Visit note: online brand for small-scale racing cars

The customer sells upgrade parts for 1/24 to 1/28 scale cars from its own web shop. It wants a slim micro steering servo, coreless and digital, at 10,000 a year. Its buyers pay a premium price and compare speed and torque before cost. Most returns of its present servo are for stripped gears, so an owner must be able to change the gears at home without soldering. It travels in a padded envelope.

What the car fixes:
- The servo goes in from below. Its upper body passes through a 20.3 × 8.3 mm opening in the chassis plate, and two M1.6 screws, 23.5 mm apart on the centre line, hold it against the plate's underside.
- The output axis is on the centre line, 6 mm from the nearer screw.
- Room under the plate is 31 long, 9 wide and 16 mm deep. Nothing may stand more than 12.5 mm above the plate's underside.
- The customer's horns have a 20-tooth, 3.7 mm spline and an M2 centre screw.
- The receiver gives 4.8 to 8.4 V and a 1520 µs neutral pulse at up to 333 Hz, through a three-way JST SH plug. The lead must be at least 50 mm long.

What it must do:
- 0.294 N m at stall on 8.4 V, which is 3 kg on a 10 mm horn, and 0.1 N m held without limit.
- 60 degrees in 0.05 s, unloaded, on 8.4 V.
- At least 80 degrees of controlled travel each way.
- No more than 1 degree of free play at the horn.
- Take the steering link's 29 N from any side at the tip of the spline, and a 50 N thumb push when a horn is fitted.
- Weigh 7 g.

The cars run on carpet and car parks, so expect dust, splashes and crashes. No sealing rating is asked for.

# The design

Sizes are in mm. Heights (z) count from the servo's lowest face, and y runs along the case from its middle.

## The ratio window

60 degrees in 0.05 s is 200 rpm. The largest motor that an 8 wide case can hold is 7 across. A coreless one, 7 × 10, runs at 63,000 rpm on 8.4 V and has 6.2 ohms.

- Speed allows a ratio of at most 63,000 / 200 = 315.
- With 0.66 ohms in bridge and lead, and up to 0.3 in the fuse, it stalls at 8.4 / 7.16 = 1.17 A. At 1.27 mN m per amp that is 1.49 mN m.
- Five greased stages at an assumed 93% pass on 0.70 of it. Torque therefore needs at least 0.294 / (0.00149 × 0.70), about 282.

## Fitting motor and gears into 20 × 8

1. **The motor stands upright at one end.** Lying down, it would need a crown gear. At module 0.12 a tooth is 0.27 deep, and 0.1 of end float would take over a third of that. Upright, every stage is a spur pair and float does no harm. The sensor and board go beside the motor.

2. **Five stages, 287.5:1.** The pairs are 12:44, 12:50, 14:41, 16:39 and 11:29. Four stages would need about 4.1:1 each. On the last pair's 4.4 centres, an 11:45 pair would have a wheel 7.3 across in a gear room of 7.1.

3. **The train is folded.** Laid out in a row, its centres add up to 20.3, longer than the case. So gears 2 and 4 share one pin, and gear 3 runs free on the output shaft's tail. Motor and output axes are then 11.48 apart.

## Teeth that carry 92 N

4. **Hardened steel.** At the output wheel's 3.19 pitch radius, 0.294 N m is 92 N. The flank pressure is 190 × 2.29 × √(92 / (2.6 × 2.42) × 1.38), about 1,950 MPa. That rules out plastic, brass and soft steel. The motor pinion and the four compound gears are 16MnCr5, carbonitrided to 60 HRC. The output gear is stainless 420 at 52 HRC, since its spline stands in the open.

5. **Metal injection moulding.** In a compound gear the wheel is in one piece with the next pinion, and the next wheel passes 0.2 above it. That leaves a hob no run-out. Moulding forms both sets of teeth and the bore together, and 10,000 sets a year can carry the tools. Bores are sized afterwards.

## Holding the centres

6. **Every axis has a seat in one deck.** The seats for motor boss, two pins and output bush are cut in one set-up. The motor's 2.49 boss centres it in a 2.5 seat, while its can stands free in a 7.15 bore filled with glue. The pins, 0.59 and 0.99, are pressed into the deck and slip into the lid. The first pin's lid seat is a slot, 0.6 × 0.7, so a small error in pin distance cannot jam the lid.

7. **Ball bearing above, brass bush below.** A 4 × 7 × 2 bearing fills the boss. Its centre is 7.35 above the middle of the bush's running bore. At stall the tooth force is 92 / cos 25° = 102 N. The bearing's worst load is 102 × 4.35 / 7.35 + 29 × 11.75 / 7.35 = 107 N, against a static rating of about 115. Gear 3's pull on the tail is left out; it lowers this slightly. The bush's neck is 2.3 across and clears gear 2 by 0.18. A ball bearing of 1.5 bore would be too wide to stand there.

8. **A thumb push bypasses the balls.** It goes from the output gear through gear 3 to the bush: 50 N on 1.3 mm² is 38 MPa.

## Angle and end stops

9. **A 5 kilohm potentiometer under the deck.** It reads 220 degrees. Its floating rotor slips onto a flat on the output's tail, and a sprung finger takes up the play.

10. **Stops at ±100, control to ±90.** A 50 degree lug on the output wheel meets a loose 0.5 steel plate held by the main pin. The plate is a cheap stamping and spares the lid two milled shoulders.

## A case with 0.4 walls

11. **Three milled pieces of 6061, anodised.** Die casting wants walls of about 1, and round the 7.1 gear room that makes 9.1 against an 8.3 opening. Milled walls are 0.4 to 0.45 beside the motor and gears. Aluminium also leads the motor's heat away. The joints at z 5.3 and 13.5 give access to the wiring from below and to the gears from above; the same four screws hold both.

12. **Four M1 × 15 screws from below** pass through cover and middle into the lid. They form their own thread, which locks them.

## Board and lead

13. An FR4 board, 7.1 × 11 × 0.6, lies beside the motor and under the sensor, shut in by the cover's lip. It carries a microcontroller, a regulator and an H-bridge limited to 1.3 A. Firmware must cut a stall back to 0.4 A within half a second, because the motor bears only 0.4 A continuously, and the plug 1 A. If bridge or firmware failed, a stall could burn someone or start a fire. So the supply passes through a resettable PTC fuse, which trips on heat as well as on current, because a lasting stall on 4.8 V draws only 4.8 / 7.16 = 0.67 A. It holds 0.75 A when cool and less when warm, and sits at the board's end beside the motor. Its resistance is 0.3 ohms at most; above 0.4, the stall torque would be missed.

14. Three wires leave through a squeezed silicone grommet. The motor's two leads have a loop of slack in the cover, so the motor's angle when bonded is not critical.

## Making

- Milled: top case, middle case, bottom cover.
- Metal injection moulded and hardened: motor pinion, four compound gears, output gear. The output gear is also tapped, and ground where it fits.
- Turned: bush. Stamped: stop plate. Moulded in silicone: grommet. Etched and reflowed: board.
- Bought: motor, potentiometer, fuse, ball bearing, pins, nylon washers, screws, plug and contacts.

## Assembly

1. Press bush and pins into the deck.
2. Bond the motor into the middle case from below.
3. Lay in washers, slip the pinion onto the motor's shaft, and add greased gears 1 to 4, then the output gear and the stop plate.
4. Bond the bearing into the lid by its outer ring. Slip the lid on; journal and tall spigot line it up before the pins reach their seats.
5. From below, fit the potentiometer at neutral, then the board with its lead, and solder.
6. Fit grommet, cover and screws, then the plug. Calibrate and run in.

For a gear change, the owner takes out the four screws, keeps the cover in place and lifts the lid. The output gear pulls out of the sensor, and no wire is touched. The motor pinion lifts off too. Bonded, it would stay on the motor, whose leads are soldered. So it slips onto the shaft's flat, and a 1.2 thick fin in the lid, 0.1 above it, keeps it there.

## Check against the brief

| Target | Verdict |
|---|---|
| Opening, screws, output axis | Met: 20 × 8 body, 23.5 pitch, 6 to the nearer screw |
| Room 31 × 9 × 16 below, 12.5 above | Met: 27.5 × 8 × 14.45 and 10.95 |
| 20-tooth 3.7 spline, M2 | Met |
| 0.294 N m at stall, 8.4 V | 0.299 calculated with the fuse at 0.3 ohms; to be tested, as it rests on 93% a stage |
| 0.1 N m held | 0.4 A gives 0.102, again at 93% a stage; torque and heating to be tested, and that the fuse, warmed by the motor, does not trip during such a hold, on 4.8 V as well |
| 0.05 s for 60 degrees | Not shown: 63,000 / 287.5 = 219 rpm, or 0.046 s, leaves 0.004 s for run-up and gear drag. Both have to be worked out, with the rotor's inertia, and the speed tested; if they take longer, a stronger motor is needed |
| 80 degrees each way | Stops at 100 and a 220 degree sensor leave room for 90; control to be tested once the firmware is written |
| 1 degree of free play | Missed at the limits: an estimated 1 degree, and 2 with every bore at its largest. The gear bores must be honed to a narrower band after hardening, and the last pair's backlash cut; how far has to be worked out, and the pair tested for binding, as its teeth are moulded. Honing adds cost |
| 29 N link, 50 N push | Bush met, 38 MPa against a yield of about 124 for even soft C360 brass; bearing to be tested, as 107 N, or 110 at the 0.312 N m that a fuse without resistance would leave, is close to its 115 or so |
| 7 g | Missed: case 3.2, motor 1.7, gears and output 1.85, the rest 1.1, about 7.9 before the wires and the board's other components. The walls are already near 0.4, and a magnesium case, about 1 g lighter, would still leave it slightly over 7 with those added. So a question to the buyer: may it weigh up to 8.5 g? |
| Supply, pulse, plug | Plug met; control to be tested once the firmware is written |
| Lead of 50 | Met: about 60 |
| Gears changed without soldering | Met: motor pinion, four compound gears and output gear all lift out once the lid is off; wear of the pinion's slip fit, and of its end against the fin, has to be tested |
| Dust, splashes, parcel | To be tested |
| 10,000 a year | Processes suit it |
| Premium price | Not costed |

Still open:
- Whether the teeth bear a stall, and how many. The 1,950 MPa and the root stress must be compared with what 420 at 52 HRC can take; if that is less, the last pair has to be wider.
- A crash can exceed the bearing's rating and strip teeth. Its load has to be estimated, and the buyer asked whether the cars' steering has a servo saver.
- There is no slip clutch, and a full-speed run into the rigid stop may break teeth. Control therefore stays 10 degrees short of it, but a fault in the control could still cause one. The blow on the teeth has to be calculated; if it is too much, the stop must be made to give.

That the fuse carries a half-second stall in a warm case, and trips on a lasting one before the case can burn anyone, has to be tested. The model below doesn't have the table's changes to bores and backlash. They hold up its release, as do the open points above, the fuse's tests and the buyer's answers on weight and servo saver.

design.py (build123d, millimetres) builds the pieces and their assembly, and ends with product, the parts list, where each made piece names the folder of its shop programs. Its other words: bodies: what moves as one, the first standing still; joins: how the copies of a body hold; joints: a tree, each at 0 in the pose drawn; stops: copies that meet at the end of a range; couples: gears, screws, belts and cables; cables: drawn only; order: each copy with the way it comes from, and how far; show: about six seconds of the product at work; stands: false if it is held, hung or bolted down; mounted: what a wall, door or bench holds; yearly: how many are made in a year; spec: the ratings, loads, sizes and flows of such a product; drives: what moves each axis; tools: tool points with their payload; tolerances: datums, sizes and fits that matter, by piece. Part 1 of 2:

FILE: design.py
"""Slim micro coreless digital servo: 20 x 8 x 18.9, about 8 g, 0.294 N m and 0.05 s per 60 degrees at 8.4 V."""

import math
from collections import namedtuple

from build123d import *


# Case. Heights count from the lowest face; the motor lies at -y, the output and the lead at +y.
CASE_L, CASE_W, CASE_H, CASE_R = 20, 8, 18.9, 0.6
LOWER_SEAM, UPPER_SEAM = 5.3, 13.5
TOP_CHAMFER, EDGE_BREAK = 0.2, 0.1
BOSS_D = CASE_W - 0.04  # just inside the side walls, so that no knife edge is left
BOSS_TOP, BOSS_HOLE = 22.5, 4.2
SMALL_BOSS_D, SMALL_BOSS_TOP, BOSS_BLEND = 4.9, 21.5, 3.5
TAB_SPAN, TAB_W, TAB_T, TAB_R, TAB_FLANK = 27.5, 5.9, 0.95, 1, 3.2
MOUNT_PITCH, MOUNT_HOLE = 23.5, 2  # for M1.6 screws
STEP_H, STEP_Y, STEP_ANGLE, STEP_R = 1, -1.3, 40, 1.3
RELIEF_D, RELIEF_H = 2.1, 0.8
SCREW_INSET, SCREW_HEAD_D, SCREW_HEAD_H = 0.95, 1.9, 0.7
SCREW_D, SCREW_PITCH, SCREW_L, SCREW_THREAD_L, SCREW_HOLE = 1, 0.25, 15, 5, 1.1
SCREW_SHANK, SCREW_PILOT, SCREW_PILOT_DEPTH = 0.85, 0.9, 4  # the screws form their own thread, which locks them

# Output: a 20-tooth spline for micro servo horns, with an M2 centre thread
SPLINE_TEETH, SPLINE_D, SPLINE_ROOT, SPLINE_LAND, SPLINE_TOP, SPLINE_CHAMFER = 20, 3.7, 3.2, 0.08, 25.4, 0.25
HORN_THREAD, HORN_PITCH, HORN_MOUTH, HORN_ARM = 2, 0.4, 2.4, 10
HORN_TAP_DEPTH, HORN_DRILL_DEPTH = 4, 6.5
TRAVEL, COMMANDED = 100, 90  # degrees each way, to the stops and under control

# Gear train of 288 to 1, from the motor: module, teeth of pinion and wheel, the pinion's profile shift, pressure angle,
# and the backlash, which comes off the wheel's teeth
Stage = namedtuple("Stage", "module pinion wheel shift angle backlash")
STAGES = [Stage(0.12, 12, 44, 0.4, 20, 0.025), Stage(0.12, 12, 50, 0.4, 20, 0.025), Stage(0.16, 14, 41, 0.25, 25, 0.02),
          Stage(0.16, 16, 39, 0.25, 25, 0.015), Stage(0.22, 11, 29, 0.2, 25, 0.015)]
DEDENDUM, ROOT_ROUND = 1.25, 0.3  # in modules
CENTRES = [s.module * (s.pinion + s.wheel) / 2 for s in STAGES]
OUT_Y = 5.75
MAIN_Y = OUT_Y - CENTRES[4]
FIRST_Y = MAIN_Y - CENTRES[1]
MOTOR_Y = FIRST_Y - CENTRES[0]

# The stack of gears, from the deck up. At stall the last mesh carries 92 N: 540 MPa at the root and 1950 on the flank
DECK, DECK_T = 12.5, 1
FACES = [0.5, 0.6, 0.8, 1.4, 2.6]  # widths of the five wheels
WHEEL_GAP, END_FLOAT, WASHER_T = 0.2, 0.1, 0.1
WHEEL_Z = [DECK + WASHER_T + sum(FACES[:k]) + k * WHEEL_GAP for k in range(5)]  # their undersides
PINION_TOP = [WHEEL_Z[k + 1] + FACES[k + 1] + (WHEEL_GAP if k == 2 else WASHER_T) for k in range(4)]  # the third carries the output gear
WEBS = [0.5, 0.6, 0.8, 0.6, 0.6]  # what the recess leaves of a wheel; the first three have none
RIM_T, FOURTH_HUB_D, OUTPUT_HUB_D = 0.5, 3.1, 2.5
GEAR_Y = [FIRST_Y, MAIN_Y, OUT_Y, MAIN_Y, OUT_Y]
MOTOR_PINION_Z = 12.1
MOTOR_PINION_L = PINION_TOP[0] - MOTOR_PINION_Z  # it ends level with the first gear, so that the lid keeps both down

# Axles: the bores are sized to H7, and the play comes off pins and tail. The pins are pressed into the deck and slip into the lid
FIRST_BORE, FIRST_PIN_L, FIRST_PIN_Z = 0.6, 6, 11.8
FIRST_SLOT_L, CHIP_ROOM_D, CHIP_ROOM_L = 0.7, 0.55, 0.4  # the first pin's slot in the lid takes up the scatter of the pins' distance
MAIN_BORE, MAIN_PIN_L, MAIN_PIN_Z = 1, 9.5, 11.6
BUSH_BORE, RUNNING_PLAY, PIN_GRIP, PIN_END_PLAY, BORE_LEAD = 1.5, 0.01, 0.01, 0.1, 0.08
SIZING_STOCK = 0.1  # a bore is drilled or cored so much smaller, and then sized
GEAR_BORES = [FIRST_BORE, MAIN_BORE, BUSH_BORE, MAIN_BORE]
GEAR_BORE_BANDS = [0.02, 0.02, 0.025, 0.02]  # they are gauged again after hardening, and may then be so much over
FIRST_SEAT_END, MAIN_SEAT_END = FIRST_PIN_Z + FIRST_PIN_L + PIN_END_PLAY, MAIN_PIN_Z + MAIN_PIN_L + PIN_END_PLAY
TAIL_D = BUSH_BORE - RUNNING_PLAY
LOOSE_PLAY, FIRST_WASHER_D, MAIN_WASHER_D = 0.05, 1.5, 1.7  # washers and stop plate lie loose, so all on a pin share its end float

# Output bearings and stop
BEARING_BORE, BEARING_D, BEARING_W = 4, 7, 2  # MR74
INNER_RING_D, OUTER_RING_BORE, SHOULDER_D = 4.8, 6.1, 4.6
JOURNAL_D, BEARING_SEAT = BEARING_BORE - 0.005, BEARING_D + 0.02  # g5, a slip fit, and a gap for retaining compound
BUSH_SEAT, BUSH_GRIP, BUSH_SEAT_L = 2.5, 0.02, 1.3
BUSH_FLANGE_D, BUSH_FLANGE_T, BUSH_NECK_D = 3.2, 0.5, 2.3
BUSH_RELIEF_D, BUSH_RELIEF_TOP = 1.6, 0.3  # the press closes the bore along the seat, so it is relieved there and the tail runs above
PILOT_PLAY, PILOT_H = 0.1, 0.4  # the bush's neck enters the third gear, and centres it until the tail is in
STOP_T, STOP_INNER_R, STOP_PLAY, STOP_CORNER = 0.5, 2.4, 0.15, 0.15
LUG_ANGLE, LUG_R, LUG_H = 50, 3.3, 0.55
STOP_Z = PINION_TOP[3]
BEARING_Z = STOP_Z + STOP_T + END_FLOAT
SPLINE_Z = BEARING_Z + BEARING_W + 0.1

# Bought units
MOTOR_D, MOTOR_L, MOTOR_CAP_L, MOTOR_PLAY = 7, 10, 0.8, 0.15  # the can stands free in its bore, and glue fills the gap
MOTOR_SEAT, MOTOR_BOSS_H = BUSH_SEAT, 0.5  # its bearing boss centres it in the deck, in a seat that is reamed with the bush's
MOTOR_SHAFT_D, MOTOR_FLAT, MOTOR_FLAT_L, SHAFT_PLAY = 0.8, 0.3, 1.2, 0.02  # the flat, measured from the axis, drives the pinion, which slips on
MOTOR_RPM, MOTOR_OHMS = 63000, 6.2  # its speed unloaded at 8.4 V
POT_D, POT_H, POT_KEY_W, POT_KEY_REACH, POT_ROTOR_D, POT_PLAY = 6.5, 2.4, 3, 4.7, 3, 0.05
POT_HOLE, POT_FLAT, POT_FLOAT = 1.55, 0.5, 0.1  # the rotor floats so far each way in its body, and takes no load from the tail
FINGER_T, FINGER_SLIT, FINGER_GRIP = 0.3, 0.15, 0.03  # a finger in its D-hole presses the two flats together, with about 2 N
LEG_Y, LEG_D, LEG_L = OUT_Y - 3.75, 0.3, 3
UNDER_DECK, POT_TOP = DECK - DECK_T, DECK - BUSH_SEAT_L - 0.1
TAIL_END, TAIL_STEP = POT_TOP - POT_H + 0.1, POT_TOP + 0.1

# Rooms in the case
POCKET_R, LEAD_IN, SEAT_LEAD, SPIGOT_PLAY = 1.3, 0.15, 0.2, 0.02
MOTOR_SPIGOT_H, OUT_SPIGOT_H, LIP_H = 1.6, 0.5, 0.7  # the tall spigot and the journal line the lid up before the pins reach it
GEAR_ROOM_W, GEAR_CEILING, LID_T, PINION_ROOM_W, RING_RELIEF_D = 7.1, 17.1, 0.5, 3.7, 5.6
RIB_Y, RIB_T, FIN_T = FIRST_Y - 0.55, 0.5, 1.2  # the fin runs from the rib to above the motor pinion
DECK_W = 6.4
BAY_W, BAY_Y, LEDGE, POT_SEAT_H = 7.2, -1.7, 0.3, 0.5
TRAY_W, FLOOR_T, WELL_W, WELL_END_Y, LIP_START_Y = 6.4, 0.4, 6.1, -2.1, -0.3
MOTOR_ROOM_D, MOTOR_ROOM_END_Y, MOTOR_ROOM_Z = 7.2, -2, RELIEF_H + FLOOR_T
TRAY_FLOOR = STEP_H + FLOOR_T
CHIP_WAY_ENDS = [FIRST_PIN_Z - CHIP_ROOM_L, POT_TOP - POT_SEAT_H]  # in the motor bore, and in the bay

# Board and grommet. The board lies in a rebate of the middle case, between its ledges and the cover's lip
BOARD_T, BOARD_PLAY, BOARD_HOLE = 0.6, 0.1, 0.5
BOARD_W, BOARD_END_Y = BAY_W - BOARD_PLAY, BAY_Y + BOARD_PLAY / 2
BOARD_Z = LOWER_SEAM + LIP_H + BOARD_PLAY
BOARD_TOP = BOARD_Z + BOARD_T
FUSE_L, FUSE_W, FUSE_H, FUSE_AT = 3.2, 1.6, 0.9, (-0.5, -0.4)  # beside the motor, whose heat helps to trip it
LEAD_PAD_Y, MOTOR_PADS = 5.5, [(1.85, 0.3), (2.3, -0.6)]
NOTCH_W, NOTCH_Z, LEAD_Z = 4, 2.1, 3.15
GROMMET_FLANGE_W, GROMMET_FLANGE_T, GROMMET_SQUEEZE = 5, 0.55, 0.5  # squeezed so much in height and in width
GROMMET_H = LOWER_SEAM + GROMMET_SQUEEZE - NOTCH_Z
GROMMET_INSIDE_Y = OUT_Y + TRAY_W / 2 - GROMMET_FLANGE_T
GROMMET_OUTSIDE_Y = CASE_L / 2 + GROMMET_FLANGE_T

# Lead and plug (JST SH, three ways at 1.0)
WIRE_D, WIRE_PITCH = 0.95, 1
MOTOR_WIRE_D, MOTOR_WIRE_BEND, MOTOR_LOOP_Y = 0.4, 1.3, 2.6
PLUG_W, PLUG_L, PLUG_T, PLUG_WING_W, PLUG_WING_L = 4, 5, 2.8, 5, 0.7
PLUG_AXIS_Z, CAVITY_W, CAVITY_H, CAVITY_L, CONTACT_L = 0.4, 0.8, 1.2, 4.5, 3.5  # the wires' soft silicone is squeezed narrower in the cavities
PLUG_AT, PLUG_YAW, PLUG_PITCH, PLUG_ROLL = (-20.5, -24.9, 2.6), 186, 22, -46
LEAD_ROUTE = [  # x, y, z of the middle wire, and how far the ribbon is rolled up on edge
    (-1.1, 12.6, 2.3, 28), (-3.5, 14.2, 1.7, 58), (-6, 14.7, 1.6, 85), (-9.5, 14.8, 1.6, 97), (-13.8, 14.1, 1.6, 98),
    (-17.4, 12.7, 1.6, 96), (-20.5, 10.7, 1.6, 87), (-22.8, 8.2, 1.6, 78), (-24.3, 5.2, 1.6, 67), (-24.9, 2, 1.6, 58),
    (-24.5, -1.4, 1.6, 54), (-23.4, -5.4, 1.6, 50), (-22.2, -9.2, 1.7, 40), (-21.2, -13.3, 1.8, 31), (-20.6, -17.8, 2.1, 30),
    (-20.5, -21.5, 2.3, 36)]

SCREWS = [(sx * (CASE_W / 2 - SCREW_INSET), sy * (CASE_L / 2 - SCREW_INSET)) for sy in (-1, 1) for sx in (-1, 1)]
MOUNT_HOLES = [(0, -MOUNT_PITCH / 2), (0, MOUNT_PITCH / 2)]
PINS = [(FIRST_Y, FIRST_BORE, FIRST_PIN_Z, FIRST_PIN_L), (MAIN_Y, MAIN_BORE, MAIN_PIN_Z, MAIN_PIN_L)]
WAYS = (-1, 0, 1)
DRILL_POINT = 0.3  # of the drill's diameter
ON_BASE = (Align.CENTER, Align.CENTER, Align.MIN)


def head_seat(y):
    """Height of the face that a case screw's head bears on."""
    return RELIEF_H + (STEP_H if y > STEP_Y else 0)


def pin_seat(bore):
    """Diameter of the deck's seat for the pin of that bore."""
    return bore - RUNNING_PLAY - PIN_GRIP


def polar(radius, angle):
    return radius * math.cos(math.radians(angle)), radius * math.sin(math.radians(angle))


# ---------------------------------------------------------------- outlines in plan


def case_outline():
    with BuildSketch() as plan:
        RectangleRounded(CASE_W, CASE_L, CASE_R)
    return plan.sketch


def oval(width, y0=MOTOR_Y, y1=OUT_Y):
    """A slot with round ends about two points of the centre line."""
    with BuildSketch() as plan:
        with Locations((0, (y0 + y1) / 2)):
            SlotCenterToCenter(abs(y1 - y0), width, rotation=90)
    return plan.sketch


def bay(width, round_y, flat_y, corner=POCKET_R):
    """A pocket that is round about round_y at one end and square at flat_y."""
    with BuildSketch() as plan:
        with Locations((0, (round_y + flat_y) / 2)):
            Rectangle(width, abs(round_y - flat_y))
        fillet([v for v in plan.vertices() if abs(v.Y - flat_y) < 1e-6], corner)
        with BuildLine():
            bulge = math.copysign(width / 2, round_y - flat_y)
            ThreePointArc((-width / 2, round_y), (0, round_y + bulge), (width / 2, round_y))
            Line((width / 2, round_y), (-width / 2, round_y))
        make_face()
    return plan.sketch


def tab_outline():
    """The case with both mounting tabs; their hollow flanks run out into the case's corners."""
    corner = Vector(CASE_W / 2 - CASE_R, CASE_L / 2 - CASE_R)
    across = TAB_W / 2 + TAB_FLANK - corner.X
    flank = corner + Vector(across, math.sqrt((TAB_FLANK + CASE_R) ** 2 - across**2))
    blend = corner + (flank - corner).normalized() * CASE_R
    with BuildSketch() as plan:
        with BuildLine():
            side = Line((CASE_W / 2, 0), (CASE_W / 2, corner.Y))
            RadiusArc(side @ 1, blend, -CASE_R)
            hollow = RadiusArc(blend, (TAB_W / 2, flank.Y), TAB_FLANK)
            FilletPolyline(hollow @ 1, (TAB_W / 2, TAB_SPAN / 2), (0, TAB_SPAN / 2), radius=TAB_R)
            Polyline((0, TAB_SPAN / 2), (0, 0), side @ 0)
        make_face()
        mirror(about=Plane.YZ)
        mirror(about=Plane.XZ)
    return plan.sketch


def boss_outline(grown=0):
    """Both bosses, with the hollow blends that join them; grown outward by so much."""
    big, small, apart = BOSS_D / 2 + BOSS_BLEND, SMALL_BOSS_D / 2 + BOSS_BLEND, OUT_Y - MAIN_Y
    along = (small**2 - big**2 + apart**2) / (2 * apart)
    blend, radius = Vector(math.sqrt(small**2 - along**2), MAIN_Y + along), BOSS_BLEND - grown
    on_small, on_big = (blend + (Vector(0, y) - blend).normalized() * radius for y in (MAIN_Y, OUT_Y))
    with BuildSketch() as plan:
        with BuildLine():
            ThreePointArc((-on_small.X, on_small.Y), (0, MAIN_Y - SMALL_BOSS_D / 2 - grown), on_small)
            ThreePointArc(on_big, (0, OUT_Y + BOSS_D / 2 + grown), (-on_big.X, on_big.Y))
            mirror(RadiusArc(on_small, on_big, radius), about=Plane.YZ)
        make_face()
    return plan.sketch


def pot_outline(play=0):
    """The potentiometer's round body and its terminal block, which keys it; about its own axis."""
    with BuildSketch() as plan:
        Circle((POT_D + play) / 2)
        add(oval(POT_KEY_W + play, POT_KEY_W / 2 - POT_KEY_REACH, 0))
    return plan.sketch


def d_section(d, flat):
    """A round with a flat toward +y, so far from its axis."""
    with BuildSketch() as plan:
        Circle(d / 2)
        with Locations((0, flat)):
            Rectangle(2 * d, d, align=(Align.CENTER, Align.MIN), mode=Mode.SUBTRACT)
    return plan.sketch


def upper_bay():
    """The bay above the board, shorter at each end by the ledge that the board lies against."""
    return bay(BAY_W, OUT_Y - LEDGE, BAY_Y + LEDGE)


def motor_end_room():
    """The room above the motor, cut round the rib's fin, which keeps the motor pinion on its shaft."""
    end = RIB_Y - RIB_T
    with BuildSketch() as plan:
        add(bay(GEAR_ROOM_W, MOTOR_Y, end))
        add(oval(FIN_T, MOTOR_Y, RIB_Y), mode=Mode.SUBTRACT)
        fillet([v for v in plan.vertices() if abs(v.Y - end) < 1e-6 and abs(v.X) < FIN_T], POCKET_R)
    return plan.sketch


def step_corners():
    """(y, z) at the foot and the head of the ramp in the underside."""
    run = STEP_H / 2 / math.tan(math.radians(STEP_ANGLE))
    return (STEP_Y - run, 0), (STEP_Y + run, STEP_H)


def sector(radius, middle, angle):
    with BuildSketch() as plan:
        with BuildLine():
            rim = CenterArc((0, 0), radius, middle - angle / 2, angle)
            Polyline(rim @ 1, (0, 0), rim @ 0)
        make_face()
    return plan.sketch


def teeth(module, count, shift, angle, thinner=0):
    """An involute spur gear's section, with round roots and a tooth on +x."""
    alpha = math.radians(angle)
    pitch = module * count / 2
    base, root, tip = pitch * math.cos(alpha), pitch - module * (DEDENDUM - shift), pitch + module * (1 + shift)
    foot = root + module * ROOT_ROUND
    thickness = module * (math.pi / 2 + 2 * shift * math.tan(alpha)) - thinner

    def half_angle(radius):
        roll = math.acos(min(1, base / radius))
        return math.degrees(thickness / (2 * pitch) + math.tan(alpha) - alpha - math.tan(roll) + roll)

    radii = (foot, (max(foot, base) + tip) / 2, tip)
    with BuildLine() as tooth:
        rising = ThreePointArc(*[polar(r, -half_angle(r)) for r in radii])
        falling = ThreePointArc(*[polar(r, half_angle(r)) for r in reversed(radii)])
        Line(rising @ 1, falling @ 0)
        ThreePointArc(falling @ 1, polar(root, 180 / count), polar(foot, 360 / count - half_angle(foot)))
    with BuildSketch() as section:
        make_face([edge.rotate(Axis.Z, 360 * k / count) for k in range(count) for edge in tooth.edges()])
    return section.sketch


def wheel_teeth(stage):
    return teeth(stage.module, stage.wheel, -stage.shift, stage.angle, stage.backlash)


def pinion_teeth(stage):
    return teeth(stage.module, stage.pinion, stage.shift, stage.angle)


def spline_section():
    pitch, land = 360 / SPLINE_TEETH, math.degrees(SPLINE_LAND / SPLINE_D)
    tooth = [(SPLINE_ROOT, land - pitch / 2), (SPLINE_D, -land), (SPLINE_D, land), (SPLINE_ROOT, pitch / 2 - land)]
    with BuildSketch() as section:
        Polygon(*[polar(d / 2, k * pitch + angle) for k in range(SPLINE_TEETH) for d, angle in tooth], align=None)
    return section.sketch


def half_section(*points):
    """The (radius, z) profile of a round piece, ready to revolve."""
    with BuildSketch(Plane.XZ) as profile:
        Polygon(*points, align=None)
    return profile.sketch


def blind_hole(mouth, d, depth, way):
    """Profile of a countersunk hole from z = 0, upward (way 1) or downward (-1), with its drill's point."""
    points = [(0, 0), (mouth / 2, 0), (d / 2, (mouth - d) / 2), (d / 2, depth), (0, depth + DRILL_POINT * d)]
    return half_section(*[(r, way * z) for r, z in points])


def level(z, base):
    """The plane at height z of the servo, in a piece whose underside is at base."""
    return Plane.XY.offset(z - base)


def edges_at(part, z):
    return part.edges().filter_by(lambda e: abs(e.bounding_box().min.Z - z) < 1e-4 and abs(e.bounding_box().max.Z - z) < 1e-4)


def rim_at(part, z, radius):
    return edges_at(part, z).filter_by(GeomType.CIRCLE).filter_by(lambda e: abs(e.radius - radius) < 1e-4)


# ---------------------------------------------------------------- case


def make_top_case():
    base = UPPER_SEAM
    with BuildPart() as top:
        extrude(case_outline(), CASE_H - base)
        chamfer(edges_at(top, CASE_H - base), TOP_CHAMFER)
        extrude(tab_outline(), TAB_T)
        with Locations(*MOUNT_HOLES):
            Hole(MOUNT_HOLE / 2)
        with BuildPart(level(CASE_H - 2 * TOP_CHAMFER, base)) as bosses:
            with BuildSketch(level(CASE_H - 2 * TOP_CHAMFER, base)):
                add(boss_outline())
            extrude(amount=SMALL_BOSS_TOP - CASE_H + 2 * TOP_CHAMFER)
            chamfer(edges_at(bosses, SMALL_BOSS_TOP - base), EDGE_BREAK)
        with Locations((0, OUT_Y, CASE_H - base)):
            Cylinder(BOSS_D / 2, BOSS_TOP - CASE_H, align=ON_BASE)
        chamfer(edges_at(top, BOSS_TOP - base), EDGE_BREAK)

        # Gear room; the cross rib stiffens the walls and limits the first gear's end float, and its fin the motor pinion's
        extrude(oval(GEAR_ROOM_W), PINION_TOP[0] + END_FLOAT - base, mode=Mode.SUBTRACT)
        extrude(bay(GEAR_ROOM_W, OUT_Y, RIB_Y), GEAR_CEILING - base, dir=(0, 0, 1), mode=Mode.SUBTRACT)
        extrude(motor_end_room(), CASE_H - LID_T - base, dir=(0, 0, 1), mode=Mode.SUBTRACT)
        extrude(oval(PINION_ROOM_W, MAIN_Y, OUT_Y), BEARING_Z - base, mode=Mode.SUBTRACT)

        # Output wheel's room, bearing seat and the relief for the inner ring
        with Locations((0, OUT_Y)):
            for diameter, ceiling in ((GEAR_ROOM_W, BEARING_Z), (BEARING_SEAT, BEARING_Z + BEARING_W), (RING_RELIEF_D, SPLINE_Z), (BOSS_HOLE, BOSS_TOP)):
                Cylinder(diameter / 2, ceiling - base, align=ON_BASE, mode=Mode.SUBTRACT)
        extrude(oval(GEAR_ROOM_W + 2 * EDGE_BREAK), 2 * EDGE_BREAK, taper=45, mode=Mode.SUBTRACT)  # lead-in for the spigots

        # The first pin's slot points at the main pin, and its flanks take the teeth's force; beyond it is room for chips
        with BuildSketch(level(GEAR_CEILING, base)):
            with Locations((0, FIRST_Y)):
                SlotOverall(FIRST_SLOT_L, FIRST_BORE, rotation=90)
        extrude(amount=FIRST_SEAT_END - GEAR_CEILING, mode=Mode.SUBTRACT)
        with Locations((0, FIRST_Y, FIRST_SEAT_END - base)):
            Cylinder(CHIP_ROOM_D / 2, CHIP_ROOM_L, align=ON_BASE, mode=Mode.SUBTRACT)

        # The main pin's round seat, the lead-ins of both pins, and the pilot holes of the case screws
        with Locations((0, MAIN_Y, BEARING_Z - base)):
            Cylinder(MAIN_BORE / 2, MAIN_SEAT_END - BEARING_Z, align=ON_BASE, mode=Mode.SUBTRACT)
        for (y, d, _, _), ceiling in zip(PINS, (GEAR_CEILING, BEARING_Z)):
            mouth = d + 2 * SEAT_LEAD
            with Locations((0, y, ceiling - base)):
                Cone(mouth / 2, 0, DRILL_POINT * mouth, align=ON_BASE, mode=Mode.SUBTRACT)
        with BuildPart(mode=Mode.PRIVATE) as pilot:
            revolve(blind_hole(SCREW_HOLE, SCREW_PILOT, SCREW_PILOT_DEPTH, 1), Axis.Z)
        with Locations(*SCREWS):
            add(pilot.part, mode=Mode.SUBTRACT)
    return top.part


def make_middle_case():
    base = LOWER_SEAM
    with BuildPart() as middle:
        extrude(case_outline(), UPPER_SEAM - base)
        chamfer(edges_at(middle, UPPER_SEAM - base), EDGE_BREAK)

        # Two half-round spigots centre the top case; the low one lies under the third wheel
        for y, way, height in ((MOTOR_Y, -1, MOTOR_SPIGOT_H), (OUT_Y, 1, OUT_SPIGOT_H)):
            with BuildPart() as spigot:
                with Locations((0, y, UPPER_SEAM - base)):
                    Cylinder(GEAR_ROOM_W / 2 - SPIGOT_PLAY, height, align=ON_BASE)
                chamfer(edges_at(spigot, UPPER_SEAM + height - base), LEAD_IN)
                split(bisect_by=Plane((0, y, 0), z_dir=(0, way, 0)))

        # The deck between them, with the pedestal of the main pin
        with BuildSketch(level(DECK, base)):
            add(oval(DECK_W))
        extrude(amount=UPPER_SEAM + MOTOR_SPIGOT_H - DECK, mode=Mode.SUBTRACT)
        with Locations((0, MAIN_Y, DECK - base)):
            Cylinder(MAIN_WASHER_D / 2, WHEEL_Z[1] - WASHER_T - DECK, align=ON_BASE)

        # From below: motor bore, rebate for the board, bay, keyed seat of the potentiometer
        with Locations((0, MOTOR_Y)):
            Cylinder((MOTOR_D + MOTOR_PLAY) / 2, UNDER_DECK - base, align=ON_BASE, mode=Mode.SUBTRACT)
        chamfer(rim_at(middle, 0, (MOTOR_D + MOTOR_PLAY) / 2), EDGE_BREAK)
        extrude(bay(BAY_W, OUT_Y, BAY_Y), BOARD_TOP - base, dir=(0, 0, 1), mode=Mode.SUBTRACT)
        extrude(upper_bay(), POT_TOP - POT_SEAT_H - base, dir=(0, 0, 1), mode=Mode.SUBTRACT)
        with BuildSketch():
            with Locations((0, OUT_Y)):
                add(pot_outline(POT_PLAY))
        extrude(amount=POT_TOP - base, mode=Mode.SUBTRACT)

        # Through the deck: the seats of the motor's boss and of the bush; in it, the press seats of the gear pins
        for y, d in ((MOTOR_Y, MOTOR_SEAT), (OUT_Y, BUSH_SEAT)):
            with Locations((0, y)):
                Hole(d / 2)
        chamfer(rim_at(middle, UNDER_DECK - base, MOTOR_SEAT / 2), EDGE_BREAK)
        chamfer(rim_at(middle, DECK - base, BUSH_SEAT / 2).sort_by(Axis.Y)[-1], EDGE_BREAK)
        for k, (y, d, z, _) in enumerate(PINS):
            with Locations((0, y, z - base)):
                Cylinder(pin_seat(d) / 2, UPPER_SEAM - z, align=ON_BASE, mode=Mode.SUBTRACT)
            chamfer(rim_at(middle, WHEEL_Z[k] - WASHER_T - base, pin_seat(d) / 2), BORE_LEAD)
        with Locations(*SCREWS):
            Hole(SCREW_HOLE / 2)

        # The drilled hole of each pin's seat runs on through the deck, and lets the broach's chips out; the pin stops on the step
        for (y, d, z, _), end in zip(PINS, CHIP_WAY_ENDS):
            with Locations((0, y, end - base)):
                Cylinder((d - SIZING_STOCK) / 2, z - end, align=ON_BASE, mode=Mode.SUBTRACT)
    return middle.part


def make_bottom_cover():
    foot, head = step_corners()
    with BuildPart() as cover:
        extrude(case_outline(), LOWER_SEAM)

        # The underside steps up beyond the motor
        with BuildSketch(Plane.YZ) as step:
            Polygon((-CASE_L, -1), (CASE_L, -1), (CASE_L, STEP_H), head, foot, (-CASE_L, 0), align=None)
            fillet([v for v in step.vertices() if abs(v.X) < CASE_L / 2], STEP_R)
        extrude(amount=CASE_W, both=True, mode=Mode.SUBTRACT)

        # Corner reliefs for the screw heads
        for x, y in SCREWS:
            with BuildSketch():
                with Locations((x + math.copysign(RELIEF_D / 2, x), y + math.copysign(RELIEF_D / 2, y))):
                    RectangleRounded(2 * RELIEF_D, 2 * RELIEF_D, RELIEF_D / 2)
            extrude(amount=head_seat(y), mode=Mode.SUBTRACT)
        with Locations(*SCREWS):
            Hole(SCREW_HOLE / 2)

        # A lip centres the cover in the middle case and shuts the board in
        with BuildSketch(Plane.XY.offset(LOWER_SEAM)):
            add(oval(BAY_W - 2 * SPIGOT_PLAY))
        extrude(amount=LIP_H)
        chamfer(edges_at(cover, LOWER_SEAM + LIP_H), EDGE_BREAK)
        with Locations((0, LIP_START_Y - CASE_L / 2, LOWER_SEAM)):
            Box(CASE_W, CASE_L, LIP_H, align=ON_BASE, mode=Mode.SUBTRACT)

        # Tray for the wires, room for the motor, which reaches down into the deep end, well under it, notch for the grommet
        with BuildSketch(Plane.XY.offset(TRAY_FLOOR)):
            add(oval(TRAY_W))
            add(oval(MOTOR_ROOM_D, MOTOR_Y, MOTOR_ROOM_END_Y))
        extrude(amount=LOWER_SEAM, mode=Mode.SUBTRACT)
        with Locations((0, MOTOR_Y, MOTOR_ROOM_Z)):
            Cylinder(MOTOR_ROOM_D / 2, TRAY_FLOOR - MOTOR_ROOM_Z, align=ON_BASE, mode=Mode.SUBTRACT)
        with BuildSketch(Plane.XY.offset(FLOOR_T)):
            add(bay(WELL_W, MOTOR_Y, WELL_END_Y))
        extrude(amount=LOWER_SEAM, mode=Mode.SUBTRACT)
        with Locations((0, CASE_L / 2, NOTCH_Z)):
            Box(NOTCH_W, CASE_L - 2 * OUT_Y, LOWER_SEAM, align=ON_BASE, mode=Mode.SUBTRACT)
    return cover.part


def make_case_screw():
    """M1 pan head with a cross recess; the shank points to -z."""
    with BuildPart() as screw:
        Cylinder(SCREW_HEAD_D / 2, SCREW_HEAD_H, align=ON_BASE)
        fillet(edges_at(screw, SCREW_HEAD_H), SCREW_PITCH)
        with Locations((0, 0, -SCREW_L)):
            Cylinder(SCREW_SHANK / 2, SCREW_L, align=ON_BASE)
            Cylinder(SCREW_D / 2, SCREW_THREAD_L, align=ON_BASE)
        chamfer(edges_at(screw, -SCREW_L), SCREW_PITCH / 2)
        with Locations((0, 0, SCREW_HEAD_H)):
            for turn in (0, 90):
                Box(1.1, 0.25, 0.8, rotation=(0, 0, turn), mode=Mode.SUBTRACT)
    return screw.part


# ---------------------------------------------------------------- gear train


def wheel_recess(k, hub):
    """The ring between hub and rim that is cored out of wheel k."""
    stage = STAGES[k]
    with BuildSketch() as ring:
        Circle(stage.module * (stage.wheel / 2 - DEDENDUM - stage.shift) - RIM_T)
        Circle(hub / 2, mode=Mode.SUBTRACT)
    return ring.sketch


def compound_gear(k, pilot=0):
    """The wheel of stage k with the next stage's pinion on top, moulded in one; pilot: depth of a socket for the bush's neck"""
    height = PINION_TOP[k] - WHEEL_Z[k]
    with BuildPart() as gear:
        extrude(wheel_teeth(STAGES[k]), FACES[k])
        if WEBS[k] < FACES[k]:
            with BuildSketch(Plane.XY.offset(WEBS[k])):
                add(wheel_recess(k, FOURTH_HUB_D))
            extrude(amount=FACES[k], mode=Mode.SUBTRACT)
        extrude(pinion_teeth(STAGES[k + 1]), height)
        if pilot:
            Cylinder((BUSH_NECK_D + PILOT_PLAY) / 2, pilot, align=ON_BASE, mode=Mode.SUBTRACT)
        Hole(GEAR_BORES[k] / 2)
        chamfer(rim_at(gear, pilot, GEAR_BORES[k] / 2) + rim_at(gear, height, GEAR_BORES[k] / 2), BORE_LEAD)
    return gear.part


def make_first_gear():
    return compound_gear(0)


def make_second_gear():
    return compound_gear(1)


def make_third_gear():
    return compound_gear(2, PILOT_H)


def make_fourth_gear():
    return compound_gear(3)


def make_motor_pinion():
    with BuildPart() as pinion:
        extrude(pinion_teeth(STAGES[0]), MOTOR_PINION_L)
        extrude(d_section(MOTOR_SHAFT_D + SHAFT_PLAY, MOTOR_FLAT + SHAFT_PLAY / 2), MOTOR_PINION_L, mode=Mode.SUBTRACT)
    return pinion.part


def make_output_gear():
    """Spline, journal, wheel with its stop lug, and the tail that carries the third gear and turns the sensor."""
    base = WHEEL_Z[4]
    top, tail = SPLINE_TOP - base, TAIL_END - base
    with BuildPart() as gear:
        with BuildSketch(level(SPLINE_Z, base)):
            add(spline_section())
        extrude(amount=SPLINE_TOP - SPLINE_Z)
        rim = SPLINE_D / 2 - SPLINE_CHAMFER + 0.02
        revolve(half_section((rim, top), (rim + 1, top - 1), (rim + 1, top)), Axis.Z, mode=Mode.SUBTRACT)

        # Everything below the spline
        Cylinder(JOURNAL_D / 2, SPLINE_Z - base, align=ON_BASE)
        chamfer(rim_at(gear, SPLINE_Z - base, JOURNAL_D / 2), EDGE_BREAK)
        Cylinder(SHOULDER_D / 2, BEARING_Z - END_FLOAT - base, align=ON_BASE)
        extrude(wheel_teeth(STAGES[4]), FACES[4])
        extrude(wheel_recess(4, OUTPUT_HUB_D), FACES[4] - WEBS[4], mode=Mode.SUBTRACT)
        with BuildSketch(Plane.XY.offset(FACES[4])):
            add(sector(LUG_R, 90, LUG_ANGLE))
        extrude(amount=LUG_H)
        with Locations((0, 0, tail)):
            Cylinder(TAIL_D / 2, -tail, align=ON_BASE)
        fillet(rim_at(gear, 0, TAIL_D / 2), EDGE_BREAK)
        with Locations((0, POT_FLAT, tail)):
            Box(TAIL_D, TAIL_D, TAIL_STEP - TAIL_END, align=(Align.CENTER, Align.MIN, Align.MIN), mode=Mode.SUBTRACT)
        chamfer(edges_at(gear, tail), LEAD_IN)

        # Thread for the horn's screw
        with BuildPart(mode=Mode.PRIVATE) as core_hole:
            revolve(blind_hole(HORN_MOUTH, HORN_THREAD - HORN_PITCH, HORN_DRILL_DEPTH, -1), Axis.Z)
        with Locations((0, 0, top)):
            add(core_hole.part, mode=Mode.SUBTRACT)
            Hole(HORN_THREAD / 2, HORN_TAP_DEPTH)
    return gear.part


def make_bush():
    """Lower bearing of the output gear; its neck centres the third gear and carries it. z = 0 under the flange"""
    bore, seat, flange, neck = BUSH_BORE / 2, (BUSH_SEAT + BUSH_GRIP) / 2, BUSH_FLANGE_D / 2, BUSH_NECK_D / 2
    top, relief = WHEEL_Z[2] + PILOT_H - DECK, BUSH_RELIEF_D / 2
    with BuildPart() as bush:
        revolve(half_section((relief, -BUSH_SEAT_L), (seat, -BUSH_SEAT_L), (seat, 0), (flange, 0), (flange, BUSH_FLANGE_T),
                             (neck, BUSH_FLANGE_T), (neck, top), (bore, top), (bore, BUSH_RELIEF_TOP), (relief, BUSH_RELIEF_TOP)), Axis.Z)
        chamfer(rim_at(bush, -BUSH_SEAT_L, seat) + rim_at(bush, top, neck), EDGE_BREAK)
        chamfer(rim_at(bush, top, bore), BORE_LEAD)
    return bush.part


def stop_plate_outline():
    """About the output's axis: two horns that the lug meets, and an eye on the main pin, which locates it and takes the blow."""
    with BuildSketch() as plan:
        add(sector(GEAR_ROOM_W / 2 - STOP_PLAY, -90, 360 - 2 * TRAVEL - LUG_ANGLE))
        add(oval(PINION_ROOM_W - 2 * STOP_PLAY, MAIN_Y - OUT_Y, 0))
        Circle(STOP_INNER_R, mode=Mode.SUBTRACT)
        fillet([v for v in plan.vertices() if v.Y > MAIN_Y - OUT_Y + 0.1 and abs(v.X) > 1], STOP_CORNER)
    return plan.sketch


def make_stop_plate():
    with BuildPart() as plate:
        extrude(stop_plate_outline(), STOP_T, dir=(0, 0, 1))
        with Locations((0, MAIN_Y - OUT_Y)):
            Hole((MAIN_BORE + LOOSE_PLAY) / 2)
    return plate.part


def pin(bore, length):
    with BuildPart() as dowel:
        Cylinder((bore - RUNNING_PLAY) / 2, length, align=ON_BASE)
        chamfer(dowel.edges().filter_by(GeomType.CIRCLE), BORE_LEAD)
    return dowel.part


def make_first_pin():
    return pin(FIRST_BORE, FIRST_PIN_L)


def make_main_pin():
    return pin(MAIN_BORE, MAIN_PIN_L)


def washer(bore, d):
    with BuildPart() as shim:
        Cylinder(d / 2, WASHER_T, align=ON_BASE)
        Hole(bore / 2)
    return shim.part


def make_first_washer():
    return washer(FIRST_BORE + LOOSE_PLAY, FIRST_WASHER_D)


def make_main_washer():
    return washer(MAIN_BORE + LOOSE_PLAY, MAIN_WASHER_D)


def make_bearing_inner_ring():
    with BuildPart() as ring:
        Cylinder(INNER_RING_D / 2, BEARING_W, align=ON_BASE)
        Hole(BEARING_BORE / 2)
        chamfer(ring.edges().filter_by(GeomType.CIRCLE).group_by(SortBy.RADIUS)[0], EDGE_BREAK)
    return ring.part


def make_bearing_outer_ring():
    """The outer ring, with the balls and their cage as a band inside it"""
    with BuildPart() as ring:
        Cylinder(BEARING_D / 2, BEARING_W, align=ON_BASE)
        chamfer(ring.edges().filter_by(GeomType.CIRCLE), EDGE_BREAK)
        Hole(OUTER_RING_BORE / 2)
        with Locations((0, 0, BEARING_W / 2)):
            Cylinder(OUTER_RING_BORE / 2, 0.6 * BEARING_W)
        Hole(INNER_RING_D / 2 + 0.02)
    return ring.part


# ---------------------------------------------------------------- motor, sensor and board


def make_motor():
    """Can with its bearing boss, end cap and the magnet that stands inside the winding; z = 0 at the front face"""
    r, journal, cap = MOTOR_D / 2, MOTOR_SHAFT_D / 2 + 0.015, MOTOR_CAP_L - MOTOR_L
    boss = (MOTOR_SEAT - RUNNING_PLAY) / 2
    with BuildPart() as motor:
        revolve(half_section((journal, MOTOR_BOSS_H), (boss, MOTOR_BOSS_H), (boss, 0), (r, 0), (r, -MOTOR_L), (0, -MOTOR_L), (0, cap),
                             (3.1, cap), (3.1, -0.6), (2.4, -0.6), (2.4, -7.2), (journal, -7.2)), Axis.Z)
        chamfer(rim_at(motor, 0, r) + rim_at(motor, -MOTOR_L, r), 2 * EDGE_BREAK)
        chamfer(rim_at(motor, MOTOR_BOSS_H, boss), EDGE_BREAK)
    return motor.part


def make_motor_rotor():
    """Shaft with its flat, commutator and the ironless cup of the winding"""
    shaft, shoulder = MOTOR_SHAFT_D / 2, MOTOR_PINION_Z - UNDER_DECK
    with BuildPart() as rotor:
        revolve(half_section((0, shoulder), (shaft, shoulder), (shaft, -7.3), (2.55, -7.3), (2.55, -0.9), (2.95, -0.9), (2.95, -7.9),
                             (0.6, -7.9), (0.6, -9.15), (0, -9.15)), Axis.Z)
        with BuildSketch(Plane.XY.offset(shoulder)):
            add(d_section(MOTOR_SHAFT_D, MOTOR_FLAT))
        extrude(amount=MOTOR_FLAT_L)
        chamfer(edges_at(rotor, shoulder + MOTOR_FLAT_L), BORE_LEAD)
    return rotor.part


def make_potentiometer():
    """Body with its terminal block, and three legs that pass through the board"""
    with BuildPart() as pot:
        extrude(pot_outline(), POT_H)
        Hole(POT_ROTOR_D / 2 + POT_FLOAT)
        with Locations((0, 0, POT_H / 2)):
            Cylinder(POT_D / 2 - 0.6, POT_H / 2, mode=Mode.SUBTRACT)
        with Locations(*[(k * WIRE_PITCH, LEG_Y - OUT_Y, -LEG_L) for k in WAYS]):
            Cylinder(LEG_D / 2, LEG_L, align=ON_BASE)
    return pot.part


def make_potentiometer_rotor():
    """Hub with a sprung D-hole, and the disc that carries the wiper"""
    low, height, back = 0.1, POT_H - 0.2, POT_HOLE / 2 + FINGER_T
    with BuildPart() as rotor:
        with Locations((0, 0, POT_H / 2)):
            Cylinder(POT_ROTOR_D / 2, height)
            Cylinder(POT_D / 2 - 0.6 - POT_FLOAT, POT_H / 2 - 0.1)
        extrude(d_section(POT_HOLE, POT_FLAT), POT_H, mode=Mode.SUBTRACT)
        with Locations((0, 0, low + height - LEAD_IN)):
            Cone(POT_FLAT, POT_HOLE / 2 + LEAD_IN, LEAD_IN, align=ON_BASE, mode=Mode.SUBTRACT)

        # The finger lies opposite the flat, with a slit behind it and at its free end, and bears on the tail by a rib
        with BuildSketch():
            add(sector(back + FINGER_SLIT, -110, 100))
            Circle(back, mode=Mode.SUBTRACT)
            add(sector(back, -65, 10))
        extrude(amount=POT_H, mode=Mode.SUBTRACT)
        with Locations((0, FINGER_GRIP - TAIL_D / 2 - FINGER_T / 2, low)):
            Cylinder(FINGER_T / 2, height - 2 * LEAD_IN, align=ON_BASE)
    return rotor.part


def make_board():
    with BuildPart() as board:
        extrude(bay(BOARD_W, OUT_Y, BOARD_END_Y), BOARD_T, dir=(0, 0, 1))
        with Locations(*[(k * WIRE_PITCH, y) for y in (LEG_Y, LEAD_PAD_Y) for k in WAYS], *MOTOR_PADS):
            Hole(BOARD_HOLE / 2)
    return board.part


def make_fuse():
    with BuildPart() as fuse:
        Box(FUSE_L, FUSE_W, FUSE_H, align=ON_BASE)
    return fuse.part


def grommet_slot():
    """The way of the three wires, across y."""
    with BuildSketch(Plane.XZ) as slot:
        with Locations((0, LEAD_Z - NOTCH_Z)):
            SlotCenterToCenter(2 * WIRE_PITCH, WIRE_PITCH)
    return slot.sketch


def make_grommet():
    """Grips the lead, with a flange on each side of the cover's wall. Origin on the output's axis"""
    wall = CASE_L / 2 - OUT_Y
    with BuildPart() as grommet:
        with BuildSketch():
            Circle(TRAY_W / 2)
            Rectangle(GROMMET_FLANGE_W, wall, align=(Align.CENTER, Align.MIN), mode=Mode.INTERSECT)
            Rectangle(NOTCH_W + GROMMET_SQUEEZE, wall, align=(Align.CENTER, Align.MIN))
            Circle(GROMMET_INSIDE_Y - OUT_Y, mode=Mode.SUBTRACT)
            Rectangle(TRAY_W, 2.4, mode=Mode.SUBTRACT)
            with Locations((0, wall)):
                Rectangle(GROMMET_FLANGE_W, GROMMET_FLANGE_T, align=(Align.CENTER, Align.MIN))
        extrude(amount=GROMMET_H)
        extrude(grommet_slot(), CASE_W, both=True, mode=Mode.SUBTRACT)
    return grommet.part


def make_plug():
    """JST SHR-03V-S-B housing. The wires enter at y = 0, and the mouths look to +y."""
    from_rear = (Align.CENTER, Align.MIN, Align.CENTER)
    ways = [(k * WIRE_PITCH, 0, PLUG_AXIS_Z) for k in WAYS]
    with BuildPart() as plug:
        Box(PLUG_W, PLUG_L, PLUG_T, align=from_rear)
        fillet(plug.edges().filter_by(Axis.Z).group_by(Axis.Y)[-1], 0.6)
        fillet(plug.edges().filter_by(Axis.X).group_by(Axis.Y)[-1], 0.3)
        Box(PLUG_WING_W, PLUG_WING_L, PLUG_T, align=from_rear)
        with Locations((0, 0, PLUG_AXIS_Z)):  # guide ribs
            Box(PLUG_WING_W, 3.2, 0.6, align=from_rear)
        with Locations((0, 0, PLUG_T / 2)):  # pull ridge
            Box(2, PLUG_WING_L, 1.1, align=from_rear)
        fillet(plug.edges().filter_by(Axis.Y).group_by(Axis.Z)[-1], 0.3)
        with Locations(*[(side * 1.4, 3.8, PLUG_T / 2) for side in (-1, 1)]):  # nubs that hold it in the socket
            Box(0.6, 0.5, 0.24, align=from_rear)
        with Locations((0, 1.9, -PLUG_T / 2)):  # window of the lances
            Box(PLUG_W, 2.4, 1.7, align=from_rear, mode=Mode.SUBTRACT)
        with Locations(*[(k * WIRE_PITCH, 1.9, -0.8) for k in WAYS]):
            Box(0.7, 2.2, 0.5, align=from_rear)
        with Locations(*ways):
            Box(CAVITY_W, CAVITY_L, CAVITY_H, align=from_rear, mode=Mode.SUBTRACT)
            Box(0.55, PLUG_L, 1, align=from_rear, mode=Mode.SUBTRACT)
    return plug.part


def make_plug_contact():
    with BuildPart() as contact:
        Box(CAVITY_W, CONTACT_L, CAVITY_H, align=(Align.CENTER, Align.MIN, Align.CENTER))
        with Locations((0, CONTACT_L, 0)):
            Box(0.25, CONTACT_L, 0.8, mode=Mode.SUBTRACT)
    return contact.part


# ---------------------------------------------------------------- places and wiring


def meshing_turns():
    """How far the motor pinion and each gear are turned so that all teeth mesh with the output at neutral."""
    axes, turns = [MOTOR_Y, *GEAR_Y], [0]
    for k in reversed(range(len(STAGES))):
        toward = 90 if axes[k] > axes[k + 1] else -90
        past_tooth = (toward - turns[0]) * STAGES[k].wheel / 360 % 1
        turns.insert(0, toward + 180 - (0.5 - past_tooth) * 360 / STAGES[k].pinion)
    return turns


TURNS = meshing_turns()
PLUG_PLACE = Pos(PLUG_AT) * Rot(Z=PLUG_YAW) * Rot(X=PLUG_PITCH) * Rot(Y=PLUG_ROLL)


def gear_place(k):
    return Location((0, GEAR_Y[k], WHEEL_Z[k]), (0, 0, TURNS[k + 1]))


def lead_wire(k):
    """One wire of the lead: from its hole in the board, through the grommet, round the case and into its contact."""
    x = k * WIRE_PITCH
    in_plug = [(PLUG_PLACE * Pos(x, y, PLUG_AXIS_Z)).position for y in (0, CAVITY_L - CONTACT_L)]
    middle = [Vector(0, GROMMET_OUTSIDE_Y, LEAD_Z), *[Vector(row[:3]) for row in LEAD_ROUTE], (PLUG_PLACE * Pos(Z=PLUG_AXIS_Z)).position]
    points = [Vector(x, GROMMET_OUTSIDE_Y, LEAD_Z)]
    for before, here, after, row in zip(middle, middle[1:], middle[2:], LEAD_ROUTE):
        ahead = (after - before).normalized()
        right = ahead.cross(Vector(0, 0, 1)).normalized()
        sideways, up = polar(x, row[3])
        points.append(here + right * sideways + right.cross(ahead) * up)
    points.append(in_plug[0])
    free = [(here, (after - before).normalized()) for before, here, after in zip(points, points[1:], points[2:])]
    held = [((x, LEAD_PAD_Y, BOARD_Z), (0, 0, -1)), *[((x, y, LEAD_Z), (0, 1, 0)) for y in (GROMMET_INSIDE_Y, GROMMET_OUTSIDE_Y)]]
    ends = [(point, (in_plug[1] - in_plug[0]).normalized()) for point in in_plug]
    return {"d": WIRE_D, "finish": "black rubber", "through": [["case", list(at), list(way)] for at, way in held + free + ends]}


def motor_wire(side, pad, colour):
    """From the motor's end cap to its pad, with a loop in the tray that lets the motor be bonded 30 degrees off either way"""
    (x, y), bend = pad, MOTOR_WIRE_BEND
    lower = UNDER_DECK - MOTOR_L + MOTOR_CAP_L / 2
    upper, up, out, back = lower + 2 * bend, [0, 0, 1], [0, 1, 0], [0, -1, 0]
    route = [([side * WIRE_PITCH / 2, MOTOR_Y + MOTOR_D / 2, lower], out), ([x, MOTOR_LOOP_Y, lower], out), ([x, MOTOR_LOOP_Y + bend, lower + bend], up),
             ([x, MOTOR_LOOP_Y, upper], back), ([x, y + BOARD_Z - upper, upper], back), ([x, y, BOARD_Z], up)]
    return {"d": MOTOR_WIRE_D, "finish": f"{colour} plastic", "through": [["case", at, way] for at, way in route]}

if __name__ == "__main__":
    screw, main_washer, contact = make_case_screw(), make_main_washer(), make_plug_contact()
    assembly = Compound(children=[
        Location((0, 0, LOWER_SEAM)) * make_middle_case(),  # Middle case-1
        Location((0, 0, UPPER_SEAM)) * make_top_case(),  # Top case-1
        Location((0, 0, 0)) * make_bottom_cover(),  # Bottom cover-1
        *[Location((x, y, head_seat(y)), (180, 0, 0)) * screw for x, y in SCREWS],  # Case screw
        Location((0, MOTOR_Y, UNDER_DECK)) * make_motor(),  # Motor-1
        Location((0, MOTOR_Y, UNDER_DECK), (0, 0, TURNS[0])) * make_motor_rotor(),  # Motor rotor-1
        Location((0, MOTOR_Y, MOTOR_PINION_Z), (0, 0, TURNS[0])) * make_motor_pinion(),  # Motor pinion-1
        Location((0, FIRST_Y, FIRST_PIN_Z)) * make_first_pin(),  # First pin-1
        Location((0, MAIN_Y, MAIN_PIN_Z)) * make_main_pin(),  # Main pin-1
        Location((0, FIRST_Y, DECK)) * make_first_washer(),  # First washer-1
        *[Location((0, MAIN_Y, WHEEL_Z[k] - WASHER_T)) * main_washer for k in (1, 3)],  # Main washer
        gear_place(0) * make_first_gear(),  # First gear-1
        gear_place(1) * make_second_gear(),  # Second gear-1
        gear_place(2) * make_third_gear(),  # Third gear-1
        gear_place(3) * make_fourth_gear(),  # Fourth gear-1
        gear_place(4) * make_output_gear(),  # Output gear-1
        Location((0, OUT_Y, DECK)) * make_bush(),  # Bush-1
        Location((0, OUT_Y, STOP_Z)) * make_stop_plate(),  # Stop plate-1
        Location((0, OUT_Y, BEARING_Z)) * make_bearing_outer_ring(),  # Bearing outer ring-1
        Location((0, OUT_Y, BEARING_Z)) * make_bearing_inner_ring(),  # Bearing inner ring-1
        Location((0, OUT_Y, POT_TOP - POT_H)) * make_potentiometer(),  # Potentiometer-1
        Location((0, OUT_Y, POT_TOP - POT_H)) * make_potentiometer_rotor(),  # Potentiometer rotor-1
        Location((0, 0, BOARD_Z)) * make_board(),  # Board-1
        Location((*FUSE_AT, BOARD_TOP)) * make_fuse(),  # Fuse-1
        Location((0, OUT_Y, NOTCH_Z)) * make_grommet(),  # Grommet-1
        PLUG_PLACE * make_plug(),  # Plug-1
        *[PLUG_PLACE * Location((k * WIRE_PITCH, CAVITY_L - CONTACT_L, PLUG_AXIS_Z)) * contact for k in WAYS],  # Plug contact
    ])

CASE_ALLOY, CASE_FINISH = "aluminium 6061-T6", "#2e2c2b anodised"
GEAR_STEEL, OUTPUT_STEEL = "case-hardening steel 16MnCr5", "stainless steel 420"  # carbonitrided to 60 HRC, and hardened through to 52
GREASE = "synthetic gear grease with PTFE, NLGI 1"  # 30 mg in all, on every tooth, pin, bore and thrust face; none in the motor or the sensor
MOTOR = f"coreless DC motor 7 x 10, 8.4 V, {MOTOR_OHMS} ohm, {MOTOR_RPM} rpm, 1.7 mNm, centring boss, shaft with flat, two flying leads"
BEARING, BEARING_STEEL = "ball bearing MR74 4x7x2, greased", "bearing steel 100Cr6"  # the largest that the boss has room for: about 115 N static, against 104 at the worst stall; the bush shares the tilt
POTENTIOMETER = "potentiometer 5k, 6.5 mm, 220 degrees, floating rotor with sprung D-hole 1.5"
PLUG = "plug JST SHR-03V-S-B with crimp contacts"
TRAIN = [("motor", "Motor pinion-1"), ("first gear", "First gear-1"), ("second gear", "Second gear-1"),
         ("third gear", "Third gear-1"), ("fourth gear", "Fourth gear-1"), ("output", "Output gear-1")]
UP, DOWN = [0, 0, 1], [0, 0, -1]

product = {
    "name": "Slim micro coreless digital servo",
    "yearly": 10000,
    "pieces": {
        "Top case": {"folder": "top_case", "material": CASE_ALLOY, "finish": CASE_FINISH},
        "Middle case": {"folder": "middle_case", "material": CASE_ALLOY, "finish": CASE_FINISH},
        "Bottom cover": {"folder": "bottom_cover", "material": CASE_ALLOY, "finish": CASE_FINISH},
        "Output gear": {"folder": "output_gear", "material": OUTPUT_STEEL, "finish": "stainless steel"},
        "Fourth gear": {"folder": "fourth_gear", "material": GEAR_STEEL, "finish": "steel"},
        "Third gear": {"folder": "third_gear", "material": GEAR_STEEL, "finish": "steel"},
        "Second gear": {"folder": "second_gear", "material": GEAR_STEEL, "finish": "steel"},
        "First gear": {"folder": "first_gear", "material": GEAR_STEEL, "finish": "steel"},
        "Motor pinion": {"folder": "motor_pinion", "material": GEAR_STEEL, "finish": "steel"},
        "Bush": {"folder": "bush", "material": "brass C360", "finish": "brass"},
        "Stop plate": {"folder": "stop_plate", "material": "stainless spring steel 301", "finish": "stainless steel"},
        "Board": {"folder": "board", "material": "FR4", "finish": "green plastic"},
        "Grommet": {"folder": "grommet", "material": "silicone", "finish": "black rubber"},
        "Case screw": {"bought": "thread-forming pan head screw M1x15, cross recess", "material": "stainless steel 420", "finish": "stainless steel",
                       "threads": [{"male": True, "d": SCREW_D, "pitch": -SCREW_PITCH, "from": [0, 0, SCREW_THREAD_L - SCREW_L], "to": [0, 0, -SCREW_L]}]},
        "First pin": {"bought": "hardened ground pin 0.59 h5 x 6", "material": "bearing steel 100Cr6", "finish": "steel"},
        "Main pin": {"bought": "hardened ground pin 0.99 h5 x 9.5", "material": "bearing steel 100Cr6", "finish": "steel"},
        "First washer": {"bought": "nylon shim washer 0.65x1.5x0.1", "material": "PA6", "finish": "white plastic"},
        "Main washer": {"bought": "nylon shim washer 1.05x1.7x0.1", "material": "PA6", "finish": "white plastic"},
        "Bearing outer ring": {"bought": BEARING, "material": BEARING_STEEL, "finish": "steel", "grams": 0.16},
        "Bearing inner ring": {"bought": BEARING, "material": BEARING_STEEL, "finish": "steel", "grams": 0.07},
        "Motor": {"bought": MOTOR, "finish": "nickel", "grams": 1.45},
        "Motor rotor": {"bought": MOTOR, "finish": "copper", "grams": 0.25},
        "Potentiometer": {"bought": POTENTIOMETER, "finish": "#2f8f5b plastic", "grams": 0.13},
        "Potentiometer rotor": {"bought": POTENTIOMETER, "finish": "black plastic", "grams": 0.04},
        "Fuse": {"bought": "resettable PTC fuse 1206, 0.75 A hold, 12 V or more, at most 0.3 ohm", "finish": "black plastic", "grams": 0.01},
        "Plug": {"bought": PLUG, "finish": "white plastic", "grams": 0.04},
        "Plug contact": {"bought": PLUG, "material": "phosphor bronze", "finish": "tin", "grams": 0.01},
    },
    "bodies": {
        "case": ["Middle case-1"],
        "output": ["Output gear-1", "Bearing inner ring-1", "Potentiometer rotor-1"],
        **{name: [copy] for name, copy in TRAIN[1:-1]},
        "motor": ["Motor rotor-1", "Motor pinion-1"],
    },
    "joins": [
        ["Bush-1", "Middle case-1", "press"],
        ["First pin-1", "Middle case-1", "press"],
        ["Main pin-1", "Middle case-1", "press"],
        ["Motor-1", "Middle case-1", "glue"],
        ["Potentiometer-1", "Middle case-1", "glue"],
        ["Board-1", "Potentiometer-1", "solder"],
        ["Fuse-1", "Board-1", "solder"],
        ["Bearing outer ring-1", "Top case-1", "glue"],
    ],
    "joints": [
        {"name": "output", "type": "hinge", "on": "case", "moves": "output", "at": [0, OUT_Y, BEARING_Z + BEARING_W / 2], "axis": UP, "range": [-TRAVEL, TRAVEL]},
        *[{"name": name, "type": "hinge", "on": "case", "moves": name, "at": [0, y, z], "axis": UP}
          for (name, _), y, z in zip(TRAIN[:-1], [MOTOR_Y, *GEAR_Y], [UNDER_DECK, *WHEEL_Z])],
    ],
    "stops": [{"joint": "output", "at": end, "between": ["Output gear-1", "Stop plate-1"]} for end in (-TRAVEL, TRAVEL)],
    # Teeth and sized bores together leave about 1 degree of free play at the output, and 2 with every bore at its upper limit
    "couples": [{"follows": TRAIN[k][0], "drive": TRAIN[k + 1][0], "ratio": -STAGES[k].wheel / STAGES[k].pinion, "between": [TRAIN[k][1], TRAIN[k + 1][1]]}
                for k in reversed(range(len(STAGES)))],
    # With 0.96 ohms in bridge, lead and fuse, and 0.93 a greased stage, it stalls at 0.213 N m on 6 V and 0.299 N m on 8.4 V,
    # and takes 0.064 and 0.046 s for 60 degrees unloaded.
    "drives": [{"joint": "output", "by": ["Motor-1", "Motor rotor-1"], "rated": 0.1, "peak": 0.294, "speed": 1200, "brake": False}],
    "tools": [{"on": "Output gear-1", "at": [HORN_ARM, OUT_Y, SPLINE_TOP], "payload_kg": 3}],
    # Rails: VBAT, 4.8 to 8.4 V, 1.2 A at stall and 1.3 A at most, from the receiver by the lead's middle wire to J1 and on through the fuse; +3V3, 5 mA, from U2.
    # Motor: the bridge U3 (3.7 A), by its two flying leads to M1. U3 drives, brakes or coasts, makes its own dead time, shuts off when
    # shorted or hot, and limits the current to 1.3 A in a reversal too. R2 sets that limit, and gives the current to U1's ADC.
    # From that reading U1 cuts a stall back to 0.4 A within half a second, with PWM at 100 kHz between drive and brake; the plug bears 1 A for good.
    # Potentiometer: +3V3, the wiper to U1's ADC and ground, by its own three legs at J2. R3 pulls a lifted wiper out of range, and U1 then brakes.
    # Command: 1520 us at neutral, up to 333 Hz, by the lead's third wire through R1 to U1, which keeps the target 10 degrees short of the stops.
    "cables": [*[lead_wire(k) for k in WAYS], *[motor_wire(side, pad, colour) for side, pad, colour in zip((-1, 1), MOTOR_PADS, ("red", "blue"))]],
